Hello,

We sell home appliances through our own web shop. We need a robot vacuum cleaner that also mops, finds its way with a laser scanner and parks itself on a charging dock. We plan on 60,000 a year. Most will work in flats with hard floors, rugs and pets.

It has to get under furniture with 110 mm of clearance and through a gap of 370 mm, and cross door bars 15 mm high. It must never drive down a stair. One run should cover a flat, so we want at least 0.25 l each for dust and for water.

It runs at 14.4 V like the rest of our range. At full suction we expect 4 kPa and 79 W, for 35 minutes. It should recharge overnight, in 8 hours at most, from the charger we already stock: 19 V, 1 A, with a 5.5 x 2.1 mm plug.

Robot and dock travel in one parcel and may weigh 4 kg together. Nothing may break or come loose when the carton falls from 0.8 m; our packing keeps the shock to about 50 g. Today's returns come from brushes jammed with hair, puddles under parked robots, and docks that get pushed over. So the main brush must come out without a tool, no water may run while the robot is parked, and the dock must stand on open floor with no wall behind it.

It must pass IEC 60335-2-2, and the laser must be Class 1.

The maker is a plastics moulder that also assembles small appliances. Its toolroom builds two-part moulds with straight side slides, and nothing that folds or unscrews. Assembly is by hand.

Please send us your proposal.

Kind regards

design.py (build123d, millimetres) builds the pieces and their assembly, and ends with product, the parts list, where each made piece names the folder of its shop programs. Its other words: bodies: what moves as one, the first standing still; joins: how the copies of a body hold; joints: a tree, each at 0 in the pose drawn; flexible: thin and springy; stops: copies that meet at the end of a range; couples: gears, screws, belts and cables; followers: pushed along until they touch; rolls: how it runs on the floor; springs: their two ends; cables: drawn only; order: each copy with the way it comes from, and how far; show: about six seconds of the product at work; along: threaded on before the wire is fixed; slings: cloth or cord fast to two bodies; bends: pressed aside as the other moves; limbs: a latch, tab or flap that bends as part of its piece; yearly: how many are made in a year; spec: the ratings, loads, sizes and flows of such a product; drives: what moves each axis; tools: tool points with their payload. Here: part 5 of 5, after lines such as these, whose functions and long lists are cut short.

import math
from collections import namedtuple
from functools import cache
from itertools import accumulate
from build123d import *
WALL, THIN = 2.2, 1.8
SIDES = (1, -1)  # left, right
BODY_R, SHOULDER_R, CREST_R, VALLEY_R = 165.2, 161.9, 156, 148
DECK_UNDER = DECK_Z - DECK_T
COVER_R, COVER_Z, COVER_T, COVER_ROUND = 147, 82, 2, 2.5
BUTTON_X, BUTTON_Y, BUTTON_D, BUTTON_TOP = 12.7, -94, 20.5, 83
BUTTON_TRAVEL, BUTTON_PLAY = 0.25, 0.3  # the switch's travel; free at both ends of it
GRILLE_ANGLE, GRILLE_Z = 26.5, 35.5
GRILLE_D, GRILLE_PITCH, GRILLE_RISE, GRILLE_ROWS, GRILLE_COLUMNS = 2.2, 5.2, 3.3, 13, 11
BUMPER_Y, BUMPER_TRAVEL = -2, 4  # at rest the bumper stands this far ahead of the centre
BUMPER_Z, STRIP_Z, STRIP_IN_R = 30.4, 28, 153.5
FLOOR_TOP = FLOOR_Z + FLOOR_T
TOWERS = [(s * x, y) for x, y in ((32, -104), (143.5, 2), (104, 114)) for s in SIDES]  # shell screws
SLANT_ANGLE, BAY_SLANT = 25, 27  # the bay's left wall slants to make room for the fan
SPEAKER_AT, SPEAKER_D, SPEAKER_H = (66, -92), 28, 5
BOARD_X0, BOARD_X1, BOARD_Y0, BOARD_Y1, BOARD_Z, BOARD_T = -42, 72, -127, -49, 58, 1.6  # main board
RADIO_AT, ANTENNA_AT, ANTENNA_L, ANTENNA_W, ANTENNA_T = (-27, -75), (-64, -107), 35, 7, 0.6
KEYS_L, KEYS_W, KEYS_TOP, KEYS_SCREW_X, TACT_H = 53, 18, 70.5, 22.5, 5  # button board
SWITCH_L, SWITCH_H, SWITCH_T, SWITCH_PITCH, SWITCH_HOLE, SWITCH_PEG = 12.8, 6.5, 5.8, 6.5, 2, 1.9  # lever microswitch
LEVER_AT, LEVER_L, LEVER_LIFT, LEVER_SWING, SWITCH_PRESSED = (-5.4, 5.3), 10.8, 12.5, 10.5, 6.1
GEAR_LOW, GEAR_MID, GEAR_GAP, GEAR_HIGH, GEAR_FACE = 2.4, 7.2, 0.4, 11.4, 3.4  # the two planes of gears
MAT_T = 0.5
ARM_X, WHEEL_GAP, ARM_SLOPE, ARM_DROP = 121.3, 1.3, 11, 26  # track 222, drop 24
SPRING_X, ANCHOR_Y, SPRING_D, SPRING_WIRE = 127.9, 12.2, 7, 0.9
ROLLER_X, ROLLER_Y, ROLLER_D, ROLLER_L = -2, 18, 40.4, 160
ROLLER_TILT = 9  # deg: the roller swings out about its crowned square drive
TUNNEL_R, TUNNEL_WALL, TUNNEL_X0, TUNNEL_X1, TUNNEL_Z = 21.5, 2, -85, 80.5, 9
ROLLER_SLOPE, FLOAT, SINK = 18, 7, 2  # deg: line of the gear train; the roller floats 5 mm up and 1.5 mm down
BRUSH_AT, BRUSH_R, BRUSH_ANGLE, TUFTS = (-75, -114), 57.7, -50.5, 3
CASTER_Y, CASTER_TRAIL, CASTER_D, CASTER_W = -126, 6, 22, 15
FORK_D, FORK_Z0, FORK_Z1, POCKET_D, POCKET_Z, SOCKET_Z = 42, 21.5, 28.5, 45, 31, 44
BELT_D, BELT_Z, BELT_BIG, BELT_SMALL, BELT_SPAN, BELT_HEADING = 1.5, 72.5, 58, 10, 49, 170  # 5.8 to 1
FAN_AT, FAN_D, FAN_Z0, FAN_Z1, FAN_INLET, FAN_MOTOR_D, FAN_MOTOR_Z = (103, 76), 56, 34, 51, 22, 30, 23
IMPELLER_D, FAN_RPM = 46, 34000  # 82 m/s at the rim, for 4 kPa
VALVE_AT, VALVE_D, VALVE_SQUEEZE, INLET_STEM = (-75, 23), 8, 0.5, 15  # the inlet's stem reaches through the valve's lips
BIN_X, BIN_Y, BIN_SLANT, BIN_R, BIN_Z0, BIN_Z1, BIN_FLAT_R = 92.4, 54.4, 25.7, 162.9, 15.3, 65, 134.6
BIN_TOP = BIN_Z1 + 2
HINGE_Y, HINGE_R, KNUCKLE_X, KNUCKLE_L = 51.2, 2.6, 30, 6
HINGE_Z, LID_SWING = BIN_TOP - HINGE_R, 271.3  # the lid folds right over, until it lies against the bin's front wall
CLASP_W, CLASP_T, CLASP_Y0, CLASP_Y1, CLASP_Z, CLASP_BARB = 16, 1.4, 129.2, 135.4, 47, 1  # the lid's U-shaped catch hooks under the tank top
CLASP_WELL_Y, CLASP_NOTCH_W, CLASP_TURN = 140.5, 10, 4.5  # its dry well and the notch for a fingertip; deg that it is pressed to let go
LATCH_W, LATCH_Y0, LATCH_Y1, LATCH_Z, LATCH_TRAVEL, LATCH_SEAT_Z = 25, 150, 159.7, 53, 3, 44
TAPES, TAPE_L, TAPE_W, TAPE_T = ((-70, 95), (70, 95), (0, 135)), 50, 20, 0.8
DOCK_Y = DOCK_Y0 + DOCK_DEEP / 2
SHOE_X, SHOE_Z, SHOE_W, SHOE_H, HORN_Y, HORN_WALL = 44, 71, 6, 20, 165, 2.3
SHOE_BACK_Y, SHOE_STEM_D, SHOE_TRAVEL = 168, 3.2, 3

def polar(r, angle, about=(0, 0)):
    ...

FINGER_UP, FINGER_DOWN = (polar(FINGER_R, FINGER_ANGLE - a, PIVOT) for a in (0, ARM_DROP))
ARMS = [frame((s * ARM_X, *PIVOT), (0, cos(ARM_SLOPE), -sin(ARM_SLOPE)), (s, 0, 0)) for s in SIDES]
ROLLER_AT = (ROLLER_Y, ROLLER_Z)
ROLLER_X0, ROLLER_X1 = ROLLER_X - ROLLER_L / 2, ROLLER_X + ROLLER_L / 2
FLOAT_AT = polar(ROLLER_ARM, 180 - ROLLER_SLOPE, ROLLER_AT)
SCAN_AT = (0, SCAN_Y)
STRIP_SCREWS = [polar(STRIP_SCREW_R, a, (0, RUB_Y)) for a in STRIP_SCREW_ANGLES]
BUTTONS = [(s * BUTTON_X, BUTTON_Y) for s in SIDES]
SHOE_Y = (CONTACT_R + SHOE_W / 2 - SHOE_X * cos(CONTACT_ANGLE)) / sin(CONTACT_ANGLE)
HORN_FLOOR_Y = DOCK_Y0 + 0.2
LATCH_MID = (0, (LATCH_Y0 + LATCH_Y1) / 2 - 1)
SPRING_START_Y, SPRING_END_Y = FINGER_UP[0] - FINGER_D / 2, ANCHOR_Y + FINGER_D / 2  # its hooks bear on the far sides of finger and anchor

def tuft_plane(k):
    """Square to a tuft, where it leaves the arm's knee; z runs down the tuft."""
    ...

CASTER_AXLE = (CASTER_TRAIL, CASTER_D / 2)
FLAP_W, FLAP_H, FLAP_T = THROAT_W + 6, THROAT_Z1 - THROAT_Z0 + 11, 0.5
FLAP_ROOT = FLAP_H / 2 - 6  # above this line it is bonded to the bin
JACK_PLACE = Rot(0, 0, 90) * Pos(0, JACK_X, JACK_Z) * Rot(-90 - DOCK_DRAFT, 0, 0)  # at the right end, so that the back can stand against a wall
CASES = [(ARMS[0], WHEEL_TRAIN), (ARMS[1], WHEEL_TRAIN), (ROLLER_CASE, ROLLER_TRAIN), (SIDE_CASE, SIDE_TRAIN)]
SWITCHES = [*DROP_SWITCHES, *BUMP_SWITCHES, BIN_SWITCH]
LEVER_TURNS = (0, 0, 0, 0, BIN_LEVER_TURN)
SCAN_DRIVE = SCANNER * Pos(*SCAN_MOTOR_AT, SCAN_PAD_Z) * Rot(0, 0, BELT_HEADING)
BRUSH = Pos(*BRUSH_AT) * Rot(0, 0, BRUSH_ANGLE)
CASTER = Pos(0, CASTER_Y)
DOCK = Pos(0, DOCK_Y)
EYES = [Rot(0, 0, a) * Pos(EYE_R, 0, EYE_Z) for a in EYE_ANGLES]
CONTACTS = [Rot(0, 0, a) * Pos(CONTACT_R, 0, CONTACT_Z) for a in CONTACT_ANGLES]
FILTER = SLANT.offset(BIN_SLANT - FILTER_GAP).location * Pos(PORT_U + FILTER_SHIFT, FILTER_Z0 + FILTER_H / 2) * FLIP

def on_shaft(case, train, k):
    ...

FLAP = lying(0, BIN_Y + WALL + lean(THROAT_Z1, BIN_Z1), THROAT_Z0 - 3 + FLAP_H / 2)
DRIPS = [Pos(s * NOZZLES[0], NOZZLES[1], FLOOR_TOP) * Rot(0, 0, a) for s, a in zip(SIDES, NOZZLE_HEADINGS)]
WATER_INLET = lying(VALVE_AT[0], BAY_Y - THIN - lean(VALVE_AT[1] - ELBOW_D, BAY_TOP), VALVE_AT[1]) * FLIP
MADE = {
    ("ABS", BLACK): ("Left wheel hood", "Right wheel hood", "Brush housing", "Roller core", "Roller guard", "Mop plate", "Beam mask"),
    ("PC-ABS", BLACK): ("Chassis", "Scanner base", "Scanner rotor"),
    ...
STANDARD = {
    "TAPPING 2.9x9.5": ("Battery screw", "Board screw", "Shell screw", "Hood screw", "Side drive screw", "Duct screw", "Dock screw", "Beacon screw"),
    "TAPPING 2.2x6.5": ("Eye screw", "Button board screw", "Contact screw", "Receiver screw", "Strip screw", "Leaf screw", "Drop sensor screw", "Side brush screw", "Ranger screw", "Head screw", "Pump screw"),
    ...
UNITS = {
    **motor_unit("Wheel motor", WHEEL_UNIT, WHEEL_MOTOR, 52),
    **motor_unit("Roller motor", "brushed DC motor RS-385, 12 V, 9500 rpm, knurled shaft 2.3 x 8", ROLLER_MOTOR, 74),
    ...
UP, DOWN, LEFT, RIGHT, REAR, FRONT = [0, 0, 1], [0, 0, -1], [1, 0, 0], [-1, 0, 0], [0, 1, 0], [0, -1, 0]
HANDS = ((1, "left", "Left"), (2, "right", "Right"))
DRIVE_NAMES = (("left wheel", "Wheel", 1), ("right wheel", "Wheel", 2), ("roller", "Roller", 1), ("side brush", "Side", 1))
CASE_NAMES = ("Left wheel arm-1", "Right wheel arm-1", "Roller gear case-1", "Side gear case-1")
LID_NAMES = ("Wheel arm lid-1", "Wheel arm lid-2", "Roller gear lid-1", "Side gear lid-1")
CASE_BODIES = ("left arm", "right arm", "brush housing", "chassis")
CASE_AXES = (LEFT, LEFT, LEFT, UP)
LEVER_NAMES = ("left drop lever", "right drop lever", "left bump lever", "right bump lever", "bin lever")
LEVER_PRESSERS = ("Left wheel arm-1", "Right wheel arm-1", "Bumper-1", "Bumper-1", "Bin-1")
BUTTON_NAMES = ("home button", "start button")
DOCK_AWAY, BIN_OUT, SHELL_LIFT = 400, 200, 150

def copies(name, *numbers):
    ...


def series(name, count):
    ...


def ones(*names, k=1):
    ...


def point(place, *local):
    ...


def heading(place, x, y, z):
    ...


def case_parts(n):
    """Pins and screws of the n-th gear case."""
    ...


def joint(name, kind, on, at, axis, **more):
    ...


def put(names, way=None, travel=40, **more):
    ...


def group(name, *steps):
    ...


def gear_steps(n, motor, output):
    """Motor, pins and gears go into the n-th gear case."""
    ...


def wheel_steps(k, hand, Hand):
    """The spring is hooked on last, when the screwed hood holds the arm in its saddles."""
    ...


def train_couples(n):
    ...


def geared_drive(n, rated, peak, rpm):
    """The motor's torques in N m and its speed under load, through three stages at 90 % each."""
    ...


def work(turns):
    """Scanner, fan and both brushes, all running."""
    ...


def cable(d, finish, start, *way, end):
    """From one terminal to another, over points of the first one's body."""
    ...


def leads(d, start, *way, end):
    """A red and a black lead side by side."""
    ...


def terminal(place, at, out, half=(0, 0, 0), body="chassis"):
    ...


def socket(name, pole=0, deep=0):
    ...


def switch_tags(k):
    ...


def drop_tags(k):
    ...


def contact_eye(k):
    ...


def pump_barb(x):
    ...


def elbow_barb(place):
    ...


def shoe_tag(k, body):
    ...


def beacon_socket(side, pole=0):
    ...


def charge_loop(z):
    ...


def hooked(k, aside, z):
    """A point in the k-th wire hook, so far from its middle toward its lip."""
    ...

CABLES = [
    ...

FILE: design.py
    *leads(0.9, socket("wall"), (12, -31, 53), (-20, 1, 54), (-74, 5, 56), (-90, 38, 56), (-110, 46, 57), (-140, 44, 57), (-149, 10, 57), (-146, -18, 56), end=terminal(EYES[1], (5.7, -6.5, 5), FRONT, (0, 0, 1))),
    *leads(0.9, socket("beacon"), (13, -138, 60), (14, -149, 58), end=terminal(EYES[0], (5.7, 6.5, 5), REAR, (0, 0, 1))),
    *leads(0.9, socket("keys"), (25, -136, 63), (40, -137, 67), (66, -126, 70), (88, -110, 71), (92, -97, 72), (80, -94, 72), (62, -108, 72), (40, -119, 72), (14, -124, 72), (2, -116, 72.6),
           end=terminal(Pos(0, BUTTON_Y), (0, -KEYS_W / 2, KEYS_TOP + 2.2), FRONT, (0.8, 0, 0))),
    *leads(0.9, socket("speaker"), (79, -106, 56), (74, -99, 38), end=terminal(Pos(*SPEAKER_AT), (0, 0, FLOOR_TOP + 1.2 + SPEAKER_H), UP, (4, 0, 0))),
    *leads(0.9, socket("left sensors", -2.5), (48, -135, 56), end=drop_tags(1)),
    *leads(0.9, socket("left sensors"), (59, -133, 60), (80, -119, 54), (100, -98, 44), end=drop_tags(0)),
    *leads(0.9, socket("left sensors", 2.5), (60, -134, 62), (80, -118, 59), (95, -103, 55), end=switch_tags(2)),
    *leads(0.9, socket("right sensors", -2.5), (-8, -138, 58), (-32, -139, 50), end=drop_tags(2)),
    *leads(0.9, socket("right sensors"), (-7, -136, 59), (-48, -129, 55), (-92, -104, 52), (-104, -95, 43), end=drop_tags(3)),
    *leads(0.9, socket("right sensors", 2.5), (-6, -138, 60), (-48, -131, 58), (-82, -110, 56), (-95, -102, 54.5), end=switch_tags(3)),
    cable(1.1, "grey rubber", terminal(Pos(*RADIO_AT), (6, 6, BOARD_Z + BOARD_T + 3), (-0.2, -1, 0.3)), (-25, -80, 65.5), (-40, -95, 68), (-62, -98, 70), (-86, -95, 70), (-96, -104, 70), (-83, -115, 70),
          (-58, -127, 70), (-34, -130, 71), (-25, -120, 72), (-38, -112, 73.5), end=terminal(Pos(*ANTENNA_AT), (ANTENNA_L / 2 - 2, 0, DECK_UNDER - ANTENNA_T), (1, -0.3, -0.4))),
    cable(1.2, "red rubber", socket("charge", -1), (84, -92, 68), *charge_loop(69), (82, 60, 71), hooked(0, 1, 72.5), hooked(1, 1, 72.5), (55, 139, 73), end=contact_eye(0)),
    cable(1.2, "black rubber", socket("charge", 1), (82, -92, 69), *charge_loop(71), (79, 60, 71), hooked(0, 1, 70.5), hooked(1, 1, 70.5), (50, 139.5, 70.5), hooked(2, 1, 70.5), (-18, 141, 71), end=contact_eye(1)),
    *leads(1.2, beacon_socket(-1), (-38, 194, 49), (-41, 198.5, 42), (-44, 199, 27), end=terminal(DOCK * JACK_PLACE, (0, 0, -13), DOWN, (0, 2, 0), "dock")),
    cable(1.2, "red rubber", beacon_socket(1, -1), (39, 189, 54), (43, 191, 65), end=shoe_tag(0, "left shoe")),
    cable(1.2, "black rubber", beacon_socket(1, 1), (38, 192, 55), (26, 199, 66), (-28, 197, 69), (-41, 190, 71), end=shoe_tag(1, "right shoe")),
    cable(4, "white silicone tube", elbow_barb(WATER_INLET), (-96, 47.5, 26), (-114, 51, 36), (-122.5, 63, 40), end=pump_barb(-5.5)),
    cable(4, "white silicone tube", pump_barb(0), (-118, 60, 39), (-114, 46.5, 30), (-106, 46, 19.5), end=elbow_barb(DRIPS[1])),
    cable(4, "white silicone tube", pump_barb(5.5), (-111, 60, 42), (-97, 46.5, 49), (-60, 42, 58), (32, 42, 59), (58, 46, 45), (72, 50, 24), end=elbow_barb(DRIPS[0])),
]

product = {
    "name": "Robot vacuum and mop with laser scanner and charging dock",
    "yearly": 60000,
    "pieces": {
        **{name: {"folder": name.lower().replace(" ", "_"), "material": material, "finish": finish, **({"flexible": True} if name == "Bumper spring" else {})} for (material, finish), names in MADE.items() for name in names},
        **{name: {"bought": standard} for standard, names in STANDARD.items() for name in names},
        **UNITS,
    },
    "bodies": {
        "chassis": ["Chassis-1"],
        **{f"{hand} arm": [f"{Hand} wheel arm-1", *ones("Wheel arm lid", "Wheel motor", "Encoder board", "Axle bush", "Axle tip bush", k=k), *sum(case_parts(k - 1), [])] for k, hand, Hand in HANDS},
        **{f"{hand} wheel": ones("Wheel axle", "Wheel output gear", "Wheel hub", "Hub screw", "Tyre", k=k) for k, hand, _ in HANDS},
        **{f"{name} rotor": ones(f"{train} motor shaft", f"{train} pinion", *["Encoder magnet"] * (train == "Wheel"), k=k) for name, train, k in DRIVE_NAMES},
        **{f"{name} {gear}": [f"{train} {gear}-{k}"] for name, train, k in DRIVE_NAMES for gear in ("first gear", "second gear")},
        "brush housing": [*ones("Brush housing", "Roller gear case", "Roller gear lid", "Roller motor", "Roller drive bush", "Roller end cap", "Roller guard", "Guard lip"), *series("Roller case screw", 2), *sum(case_parts(2), [])],
        "roller": [*ones("Roller output gear", "Roller core", "Roller blades", "Roller drive plug", "Roller end bush"), *series("Bristle strip", 2)],
        "side brush": [*ones("Side output gear", "Side brush hub", "Side brush screw"), *series("Brush tuft", TUFTS)],
        "caster": ones("Caster fork", "Caster stem", "Caster clip", "Caster pin"),
        "caster roller": ["Caster roller-1"],
        "scanner": [*ones("Scanner rotor", "Bearing outer ring", "Laser ranger", "Receiving coil", "Scanner head"), *series("Ranger screw", 2), *series("Head screw", 3)],
        "scanner rotor": ones("Scanner motor shaft", "Scanner pulley"),
        "fan": ["Fan impeller-1"],
        "bumper": [*ones("Bumper", "Bumper window", "Bumper strip"), *series("Strip screw", len(STRIP_SCREWS))],
        **{name: [f"Switch lever-{k}"] for k, name in enumerate(LEVER_NAMES, 1)},
        **{name: ones("Button", "Tact plunger", k=k) for k, name in enumerate(BUTTON_NAMES, 1)},
        "bin": [*ones("Bin", "Tank top", "Fill plug", "Check valve", "Inlet flap", "Filter frame", "Filter pleats", "Filter mesh", "Latch spring"), *series("Filter seal", 2), *series("Hinge pin", 2)],
        "dust lid": ones("Dust lid", "Lid seal"),
        "bin latch": ["Bin latch-1"],
        "dock": [*ones("Mat", "Dock body", "Dock hood", "Dock weight", "Beacon board", "Beam mask", "Jack", "Jack nut"), *series("Dock screw", 2), *series("Dock weight screw", 2), *series("Dock foot", 4), *series("Beacon screw", 2), *series("Contact spring", 2)],
        **{f"{hand} shoe": ones("Contact shoe", "Shoe clip", k=k) for k, hand, _ in HANDS},
    },
    "joins": [
        # the gear pins are a light push fit: what holds them is their two blind seats
        *[[pin, half, "press"] for n in range(4) for pin in case_parts(n)[0] for half in (CASE_NAMES[n], LID_NAMES[n])],
        *[[f"{train} pinion-{k}", f"{train} motor shaft-{k}", "press"] for _, train, k in DRIVE_NAMES],
        *[entry for k, _, Hand in HANDS for entry in (
            [f"Axle bush-{k}", f"{Hand} wheel arm-1", "press"], [f"Axle tip bush-{k}", f"Wheel arm lid-{k}", "press"], [f"Wheel output gear-{k}", f"Wheel axle-{k}", "press"],
            [f"Wheel hub-{k}", f"Wheel axle-{k}", "press"], [f"Tyre-{k}", f"Wheel hub-{k}", "overmould"],
            [f"Tact switch-{k}", "Button board-1", "solder"], [f"Bristle strip-{k}", "Roller core-1", "glue"], [f"Hinge pin-{k}", "Bin-1", "press"], [f"Battery pad-{k}", "Battery-1", "glue"],
            [f"Filter seal-{k}", "Filter frame-1", "glue"])],
        *[[copy, "Chassis-1", "glue"] for copy in (*series("Nozzle", 2), "Water inlet-1")],
        # the snaps of cover, guard and mop have ramps: a pull of about 80, 60 and 30 N takes them off
        *[[f"{a}-1", f"{b}-1", how] for a, b, how in (
            ("Speaker", "Chassis", "glue"), ("Antenna", "Top shell", "glue"), ("Top cover", "Top shell", "snap"), ("Bumper window", "Bumper", "snap"), ("Roller drive bush", "Roller gear case", "press"),
            ("Roller blades", "Roller core", "overmould"), ("Roller drive plug", "Roller core", "press"), ("Roller end bush", "Roller core", "press"),
            ("Roller guard", "Brush housing", "snap"), ("Guard lip", "Roller guard", "glue"), ("Throat boot", "Chassis", "snap"), ("Throat boot", "Brush housing", "glue"),
            ("Caster stem", "Caster fork", "press"), ("Caster pin", "Caster fork", "press"),
            ("Light barrier", "Scanner base", "glue"), ("Sending coil", "Scanner base", "glue"), ("Bearing inner ring", "Scanner base", "press"), ("Bearing outer ring", "Scanner rotor", "press"),
            ("Scanner pulley", "Scanner motor shaft", "press"), ("Fan gasket", "Fan duct", "glue"), ("Outlet gasket", "Fan duct", "glue"),
            ("Tank top", "Bin", "weld"), ("Fill plug", "Tank top", "snap"), ("Check valve", "Bin", "snap"), ("Inlet flap", "Bin", "glue"),
            ("Lid seal", "Dust lid", "glue"), ("Filter pleats", "Filter frame", "glue"), ("Filter mesh", "Filter frame", "glue"), ("Mop plate", "Chassis", "snap"), ("Cloth tab", "Mop cloth", "sew"))],
        *[["Side brush hub-1", tuft, "overmould"] for tuft in series("Brush tuft", TUFTS)],
        *[entry for tape in series("Hook tape", len(TAPES)) for entry in ([tape, "Mop plate-1", "glue"], ["Mop cloth-1", tape, "sew"])],
        *[entry for foot in series("Dock foot", 4) for entry in ([foot, "Dock body-1", "glue"], [foot, "Mat-1", "rests"])],
    ],
    "joints": [
        *[joint(f"{hand} arm", "hinge", "chassis", point(ARMS[k - 1]), LEFT, range=[-ARM_DROP, 0], lifted=True) for k, hand, _ in HANDS],
        joint("brush housing", "hinge", "chassis", (0, *FLOAT_AT), LEFT, range=[-SINK, FLOAT], lifted=True),
        *[joint(f"{DRIVE_NAMES[n][0]} {part}".strip(), "hinge", CASE_BODIES[n], point(on_shaft(*CASES[n], k), 0, 0, GEAR_MID), CASE_AXES[n])
          for n in range(4) for k, part in reversed(list(enumerate(("rotor", "first gear", "second gear", ""))))],
        joint("scanner", "hinge", "chassis", (*SCAN_AT, BELT_Z), UP),
        joint("scanner rotor", "hinge", "chassis", point(SCAN_DRIVE), UP),
        joint("fan", "hinge", "chassis", (*FAN_AT, FAN_Z0), UP),
        joint("caster", "hinge", "chassis", (0, CASTER_Y, POCKET_Z), UP),
        joint("caster roller", "hinge", "caster", point(CASTER, 0, *CASTER_AXLE), LEFT),
        joint("bumper", "slide", "chassis", (0, BUMPER_Y, BUMPER_Z), REAR, range=[0, BUMPER_TRAVEL]),  # a knock on one side also swings it a little
        *[joint(name, "hinge", "chassis", point(place, *LEVER_AT, SWITCH_T / 2), heading(place, 0, 0, -1), range=[-a, LEVER_SWING - a]) for name, place, a in zip(LEVER_NAMES, SWITCHES, LEVER_TURNS)],
        *[joint(name, "slide", "chassis", (*p, COVER_Z), DOWN, range=[0, BUTTON_TRAVEL]) for name, p in zip(BUTTON_NAMES, BUTTONS)],
        joint("dock", "slide", "chassis", (0, DOCK_Y, MAT_T), REAR, range=[0, DOCK_AWAY], loose=True),  # no guide: dock and mat stay on the floor as the robot drives off
        *[joint(f"{hand} shoe", "slide", "dock", (SIDES[k - 1] * SHOE_X, SHOE_Y, SHOE_Z), REAR, range=[0, SHOE_TRAVEL]) for k, hand, _ in HANDS],
        joint("bin", "slide", "chassis", (0, BIN_Y, BIN_Z0), REAR, range=[0, BIN_OUT], comes_out=True, after={"dock": DOCK_AWAY, "bin latch": LATCH_TRAVEL}),
        joint("bin latch", "slide", "bin", (*LATCH_MID, LATCH_Z), DOWN, range=[0, LATCH_TRAVEL]),
        joint("dust lid", "hinge", "bin", (0, HINGE_Y, HINGE_Z), LEFT, range=[0, LID_SWING], holds_by=["Dust lid-1", "Tank top-1"], lifted=True,
              after={"dock": DOCK_AWAY, "bin latch": LATCH_TRAVEL, "bin": BIN_OUT, "lid catch": CLASP_TURN}),  # only the bin is lifted, in the hand
    ],
    "stops": [
        *[{"joint": f"{hand} arm", "at": at, "between": [part, f"{Hand} wheel hood-1"]} for k, hand, Hand in HANDS for at, part in ((0, f"Wheel arm lid-{k}"), (-ARM_DROP, f"{Hand} wheel arm-1"))],
        {"joint": "brush housing", "at": -SINK, "between": ["Brush housing-1", "Chassis-1"]},
        {"joint": "brush housing", "at": FLOAT, "between": ["Brush housing-1", "Top shell-1"]},
        *[{"joint": "bumper", "at": at, "between": ["Bumper strip-1", "Chassis-1"]} for at in (0, BUMPER_TRAVEL)],
        {"joint": "bumper", "at": BUMPER_TRAVEL, "between": ["Bumper-1", "Chassis-1"]},
        *[{"joint": name, "at": BUTTON_TRAVEL, "between": ones("Tact plunger", "Tact switch", k=k)} for k, name in enumerate(BUTTON_NAMES, 1)],
        *[{"joint": f"{hand} shoe", "at": at, "between": [f"{part}-{k}", "Dock hood-1"]} for k, hand, _ in HANDS for at, part in ((0, "Shoe clip"), (SHOE_TRAVEL, "Contact shoe"))],
        {"joint": "bin latch", "at": 0, "between": ["Bin latch-1", "Tank top-1"]},
        {"joint": "bin latch", "at": LATCH_TRAVEL, "between": ["Bin latch-1", "Bin-1"]},
        *[{"joint": "dust lid", "at": at, "between": ["Dust lid-1", "Bin-1"]} for at in (0, LID_SWING)],
    ],
    "couples": [
        *[couple for n in range(4) for couple in train_couples(n)],
        {"follows": "scanner rotor", "drive": "scanner", "between": ["Scanner pulley-1", "Scanner rotor-1"], "belt": "Scanner belt-1"},
    ],
    "followers": [{"joint": name, "between": [f"Switch lever-{k}", part], "toward": -1} for k, (name, part) in enumerate(zip(LEVER_NAMES, LEVER_PRESSERS), 1)],
    "rolls": {"along": FRONT, "wheels": [["left wheel", "Tyre-1"], ["right wheel", "Tyre-2"], ["caster roller", "Caster roller-1"]]},
    "limbs": [
        {"name": "inlet flap", "of": "Inlet flap-1", "box": [[-FLAP_W, -FLAP_H, -1], [FLAP_W, FLAP_ROOT, 2]], "at": point(FLAP, 0, FLAP_ROOT, FLAP_T / 2), "axis": LEFT, "range": [0, 60]},
        {"name": "lid catch", "of": "Dust lid-1", "box": [[-CLASP_W, (CLASP_Y0 + CLASP_Y1) / 2, CLASP_Z + 2.5], [CLASP_W, CLASP_WELL_Y, BIN_TOP + 1]],
         "at": [0, CLASP_Y1 - CLASP_T, CLASP_Z + 2.5], "axis": LEFT, "range": [0, CLASP_TURN]},
    ],
    "slings": [["Throat boot-1", "chassis", "brush housing"]],  # its folds roll as the housing floats, against 0.8 N a millimetre at most
    "bends": [[leaf, "Bumper-1"] for leaf in series("Bumper spring", 2)],
    "springs": [
        *[{"copy": f"Wheel spring-{k}", "from": [f"{hand} arm", [s * SPRING_X, SPRING_START_Y, FINGER_UP[1]]], "to": ["chassis", [s * SPRING_X, SPRING_END_Y, FINGER_UP[1]]]} for s, (k, hand, _) in zip(SIDES, HANDS)],
        *[{"copy": f"Contact spring-{k}", "from": [f"{hand} shoe", [s * SHOE_X, SHOE_BACK_Y, SHOE_Z]], "to": ["dock", [s * SHOE_X, HORN_FLOOR_Y, SHOE_Z]]} for s, (k, hand, _) in zip(SIDES, HANDS)],
        {"copy": "Latch spring-1", "from": ["bin", [*LATCH_MID, LATCH_SEAT_Z]], "to": ["bin latch", [*LATCH_MID, BIN_Z1 - THIN]]},
    ],
    "drives": [
        geared_drive(0, 0.0025, 0.018, 4700), geared_drive(1, 0.0025, 0.018, 4700), geared_drive(2, 0.008, 0.05, 8000), geared_drive(3, 0.0012, 0.006, 4500),
        {"joint": "scanner", "by": ones("Scanner motor", "Scanner motor shaft"), "rated": 0.002, "peak": 0.01, "speed": 1980},
        {"joint": "fan", "by": ones("Fan", "Fan impeller"), "rated": 0.01, "peak": 0.02, "speed": 6 * FAN_RPM},
    ],
    "tools": [{"on": "Bin-1", "at": [0, 110, 40], "payload_kg": 0.35}],  # a full tank and a full dust bin
    "cables": CABLES,
    "order": [
        put("Chassis-1"),
        group("caster", put("Caster fork-1"), put("Caster stem-1", DOWN), put("Caster roller-1", DOWN), put("Caster pin-1", LEFT)),
        put("@caster", DOWN, 50), put("Caster clip-1", RIGHT, 8), put("Counterweight-1", UP), put(series("Counterweight screw", 2), DOWN),
        put(series("Drop sensor", 4), UP), put(series("Drop sensor screw", 4), UP), put("Speaker-1", UP, 50), put(series("Infrared eye", 2), UP), put(series("Eye screw", 2), UP),
        *[put(ones("Switch", "Switch lever", k=k), UP) for k in (3, 4, 5)], put(copies("Switch screw", 3, 4, 5), UP),
        put(series("Bumper spring", 2), UP), put(series("Leaf screw", 2), UP),
        put(series("Nozzle", 2), UP, 50), put("Water inlet-1", FRONT, INLET_STEM + 3), put("Pump-1", UP), put(series("Pump screw", 2), UP),
        group("side drive", put("Side gear case-1"), *gear_steps(3, ones("Side motor", "Side motor shaft"), ["Side output gear-1"]), put("Side gear lid-1", DOWN), put(case_parts(3)[2], DOWN)),
        put("@side drive", UP, 50), put(series("Side drive screw", 2), UP),
        group("roller drive", put("Roller gear case-1"), put("Roller drive bush-1", LEFT), *gear_steps(2, ones("Roller motor", "Roller motor shaft"), ["Roller output gear-1"]),
              put("Roller gear lid-1", LEFT), put(case_parts(2)[2], LEFT)),
        group("brush module", put("Brush housing-1"), put("@roller drive", LEFT, 50), put(series("Roller case screw", 2), LEFT)),
        put("@brush module", UP, 60), put("Throat boot-1", REAR, 15),
        *[step for hand in HANDS for step in wheel_steps(*hand)],
        put("Fan mount-1", UP), put(ones("Fan", "Fan impeller"), UP),
        group("duct", put("Fan duct-1"), put("Fan gasket-1", DOWN), put("Exhaust foam-1", DOWN), put("Outlet gasket-1", [*polar(-1, -SLANT_ANGLE), 0])),
        put("@duct", UP), put(series("Duct screw", 3), UP),
        put("Battery connector-1", UP), put("Main board-1", UP), put(series("Board screw", 4), UP),
        group("filter", put("Filter frame-1"), put("Filter pleats-1", heading(FILTER, 0, 0, 1)), put("Filter mesh-1", heading(FILTER, 0, 0, 1)),
              *[put(f"Filter seal-{k}", heading(FILTER, s, 0, 0)) for k, s in enumerate(SIDES, 1)]),
        group("dust lid", put("Dust lid-1"), put("Lid seal-1", DOWN)),
        group("bin", put("Bin-1"), put("Check valve-1", FRONT), put("Inlet flap-1", UP), put("Latch spring-1", UP), put("Bin latch-1", UP), put("Tank top-1", UP), put("Fill plug-1", UP),
              put("@filter", UP, 55), put("@dust lid", UP), put("Hinge pin-1", LEFT, 15), put("Hinge pin-2", RIGHT, 15)),
        put("@bin", REAR, BIN_OUT),
        group("scanner head", put("Scanner rotor-1"), put(ones("Bearing inner ring", "Bearing outer ring"), DOWN), put(ones("Laser ranger", "Receiving coil"), UP), put(series("Ranger screw", 2), UP),
              put("Scanner head-1", UP), put(series("Head screw", 3), DOWN)),
        group("scanner", put("Scanner base-1"), put("Light barrier-1", DOWN), put("Sending coil-1", UP), put(ones("Scanner motor", "Scanner motor shaft"), DOWN), put(series("Scanner motor screw", 2), UP),
              put("Scanner pulley-1", UP), put("@scanner head", UP), put("Scanner belt-1", in_place="wound"), put("Scanner guard-1", UP)),
        group("keys", put("Button board-1"), *[put(ones("Tact switch", "Tact plunger", k=k), UP) for k in (1, 2)]),
        group("shell", put("Top shell-1"), put("Antenna-1", DOWN), put("@scanner", DOWN, 70), put(series("Scanner screw", 4), UP), put("@keys", DOWN), put(series("Button board screw", 2), DOWN),
              *[put(f"Charge contact-{k}", heading(place, 1, 0, 0), 15) for k, place in enumerate(CONTACTS, 1)], put(series("Contact screw", 2), DOWN),
              put(series("Dock receiver", 2), DOWN), put(series("Receiver screw", 2), DOWN)),
        # the leads of the shell are plugged in while it is held up on their service loops
        put("@shell", UP, SHELL_LIFT), put(series("Shell screw", len(TOWERS)), DOWN, 50), put(series("Button", 2), UP), put("Top cover-1", UP),
        group("bumper", put("Bumper-1"), put("Bumper window-1", FRONT, 60)),
        put("@bumper", FRONT, 180), put("Bumper strip-1", DOWN), put(series("Strip screw", len(STRIP_SCREWS)), DOWN),
        group("battery", put("Battery-1"), put("Battery pad-1", LEFT), put("Battery pad-2", RIGHT)),
        put("@battery", DOWN, 60), put("Battery cover-1", DOWN), put(series("Battery screw", 2), DOWN),
        group("roller", put("Roller core-1"), put("Roller blades-1", LEFT), put("Bristle strip-1", UP), put("Bristle strip-2", DOWN), put("Roller drive plug-1", LEFT), put("Roller end bush-1", RIGHT), put("Roller end cap-1", RIGHT)),
        put("@roller", turn={"at": [ROLLER_X1 - 0.7, *ROLLER_AT], "axis": FRONT, "angle": ROLLER_TILT}, path=[[-7, 0, -0.5], [0, 0, -45]]),
        group("guard", put("Roller guard-1"), put("Guard lip-1", DOWN)), put("@guard", DOWN),
        group("brush", put("Side brush hub-1"), *[put(f"Brush tuft-{k + 1}", heading(BRUSH * tuft_plane(k).location, 0, 0, 1)) for k in range(TUFTS)]),
        put("@brush", DOWN), put("Side brush screw-1", DOWN),
        group("mop", put("Mop plate-1"), put(series("Hook tape", len(TAPES)), DOWN), group("cloth", put("Mop cloth-1"), put("Cloth tab-1", UP)), put("@cloth", DOWN)),
        put("@mop", DOWN),
        group("dock hood", put("Dock hood-1"), put(series("Contact spring", 2), FRONT), put(series("Contact shoe", 2), FRONT), put(series("Shoe clip", 2), LEFT, 7)),
        group("dock", put("Dock body-1"), put("Jack-1", heading(JACK_PLACE, 0, 0, 1)), put("Jack nut-1", path=[heading(JACK_PLACE, 0, 0, -10), [0, 0, 50]]),
              put("Dock weight-1", UP, 50), put(series("Dock weight screw", 2), DOWN), put("Beacon board-1", UP, 50), put("Beam mask-1", UP), put(series("Beacon screw", 2), UP),
              put("@dock hood", UP, 50), put(series("Dock screw", 2), DOWN, 90), put(series("Dock foot", 4), DOWN)),
        put("Mat-1", REAR, 300), put("@dock", REAR, 60),
    ],
    "show": [
        {"move": {"start button": BUTTON_TRAVEL}, "seconds": 0.3},
        {"move": {"start button": 0, **work(1)}, "seconds": 0.8, "steady": True},
        {"move": {"roll": 300, "dock": 300, **work(5)}, "seconds": 2.4, "steady": True},
        {"move": {"bumper": BUMPER_TRAVEL, **work(5.5)}, "seconds": 0.3, "steady": True},
        {"move": {"bumper": 0, "roll": 0, "dock": 0, **work(9)}, "seconds": 2.2, "steady": True},
    ],
    # the robot's own width and height; 2.8 kg of robot, and an estimate for dock and mat; power and running time at full suction
    "spec": {"size": [335, None, 100], "grams": 3400, "volts": 14.4, "watts": 79, "run_hours": 0.637,
             "flows": [{"of": "air", "bar": 0.04, "in": [0, ROLLER_Y + 15, TUNNEL_Z + 2], "out": [*polar(CREST_R + 3, GRILLE_ANGLE - 5), GRILLE_Z + 6 * GRILLE_RISE], "open": {"inlet flap": 60}}]},
}
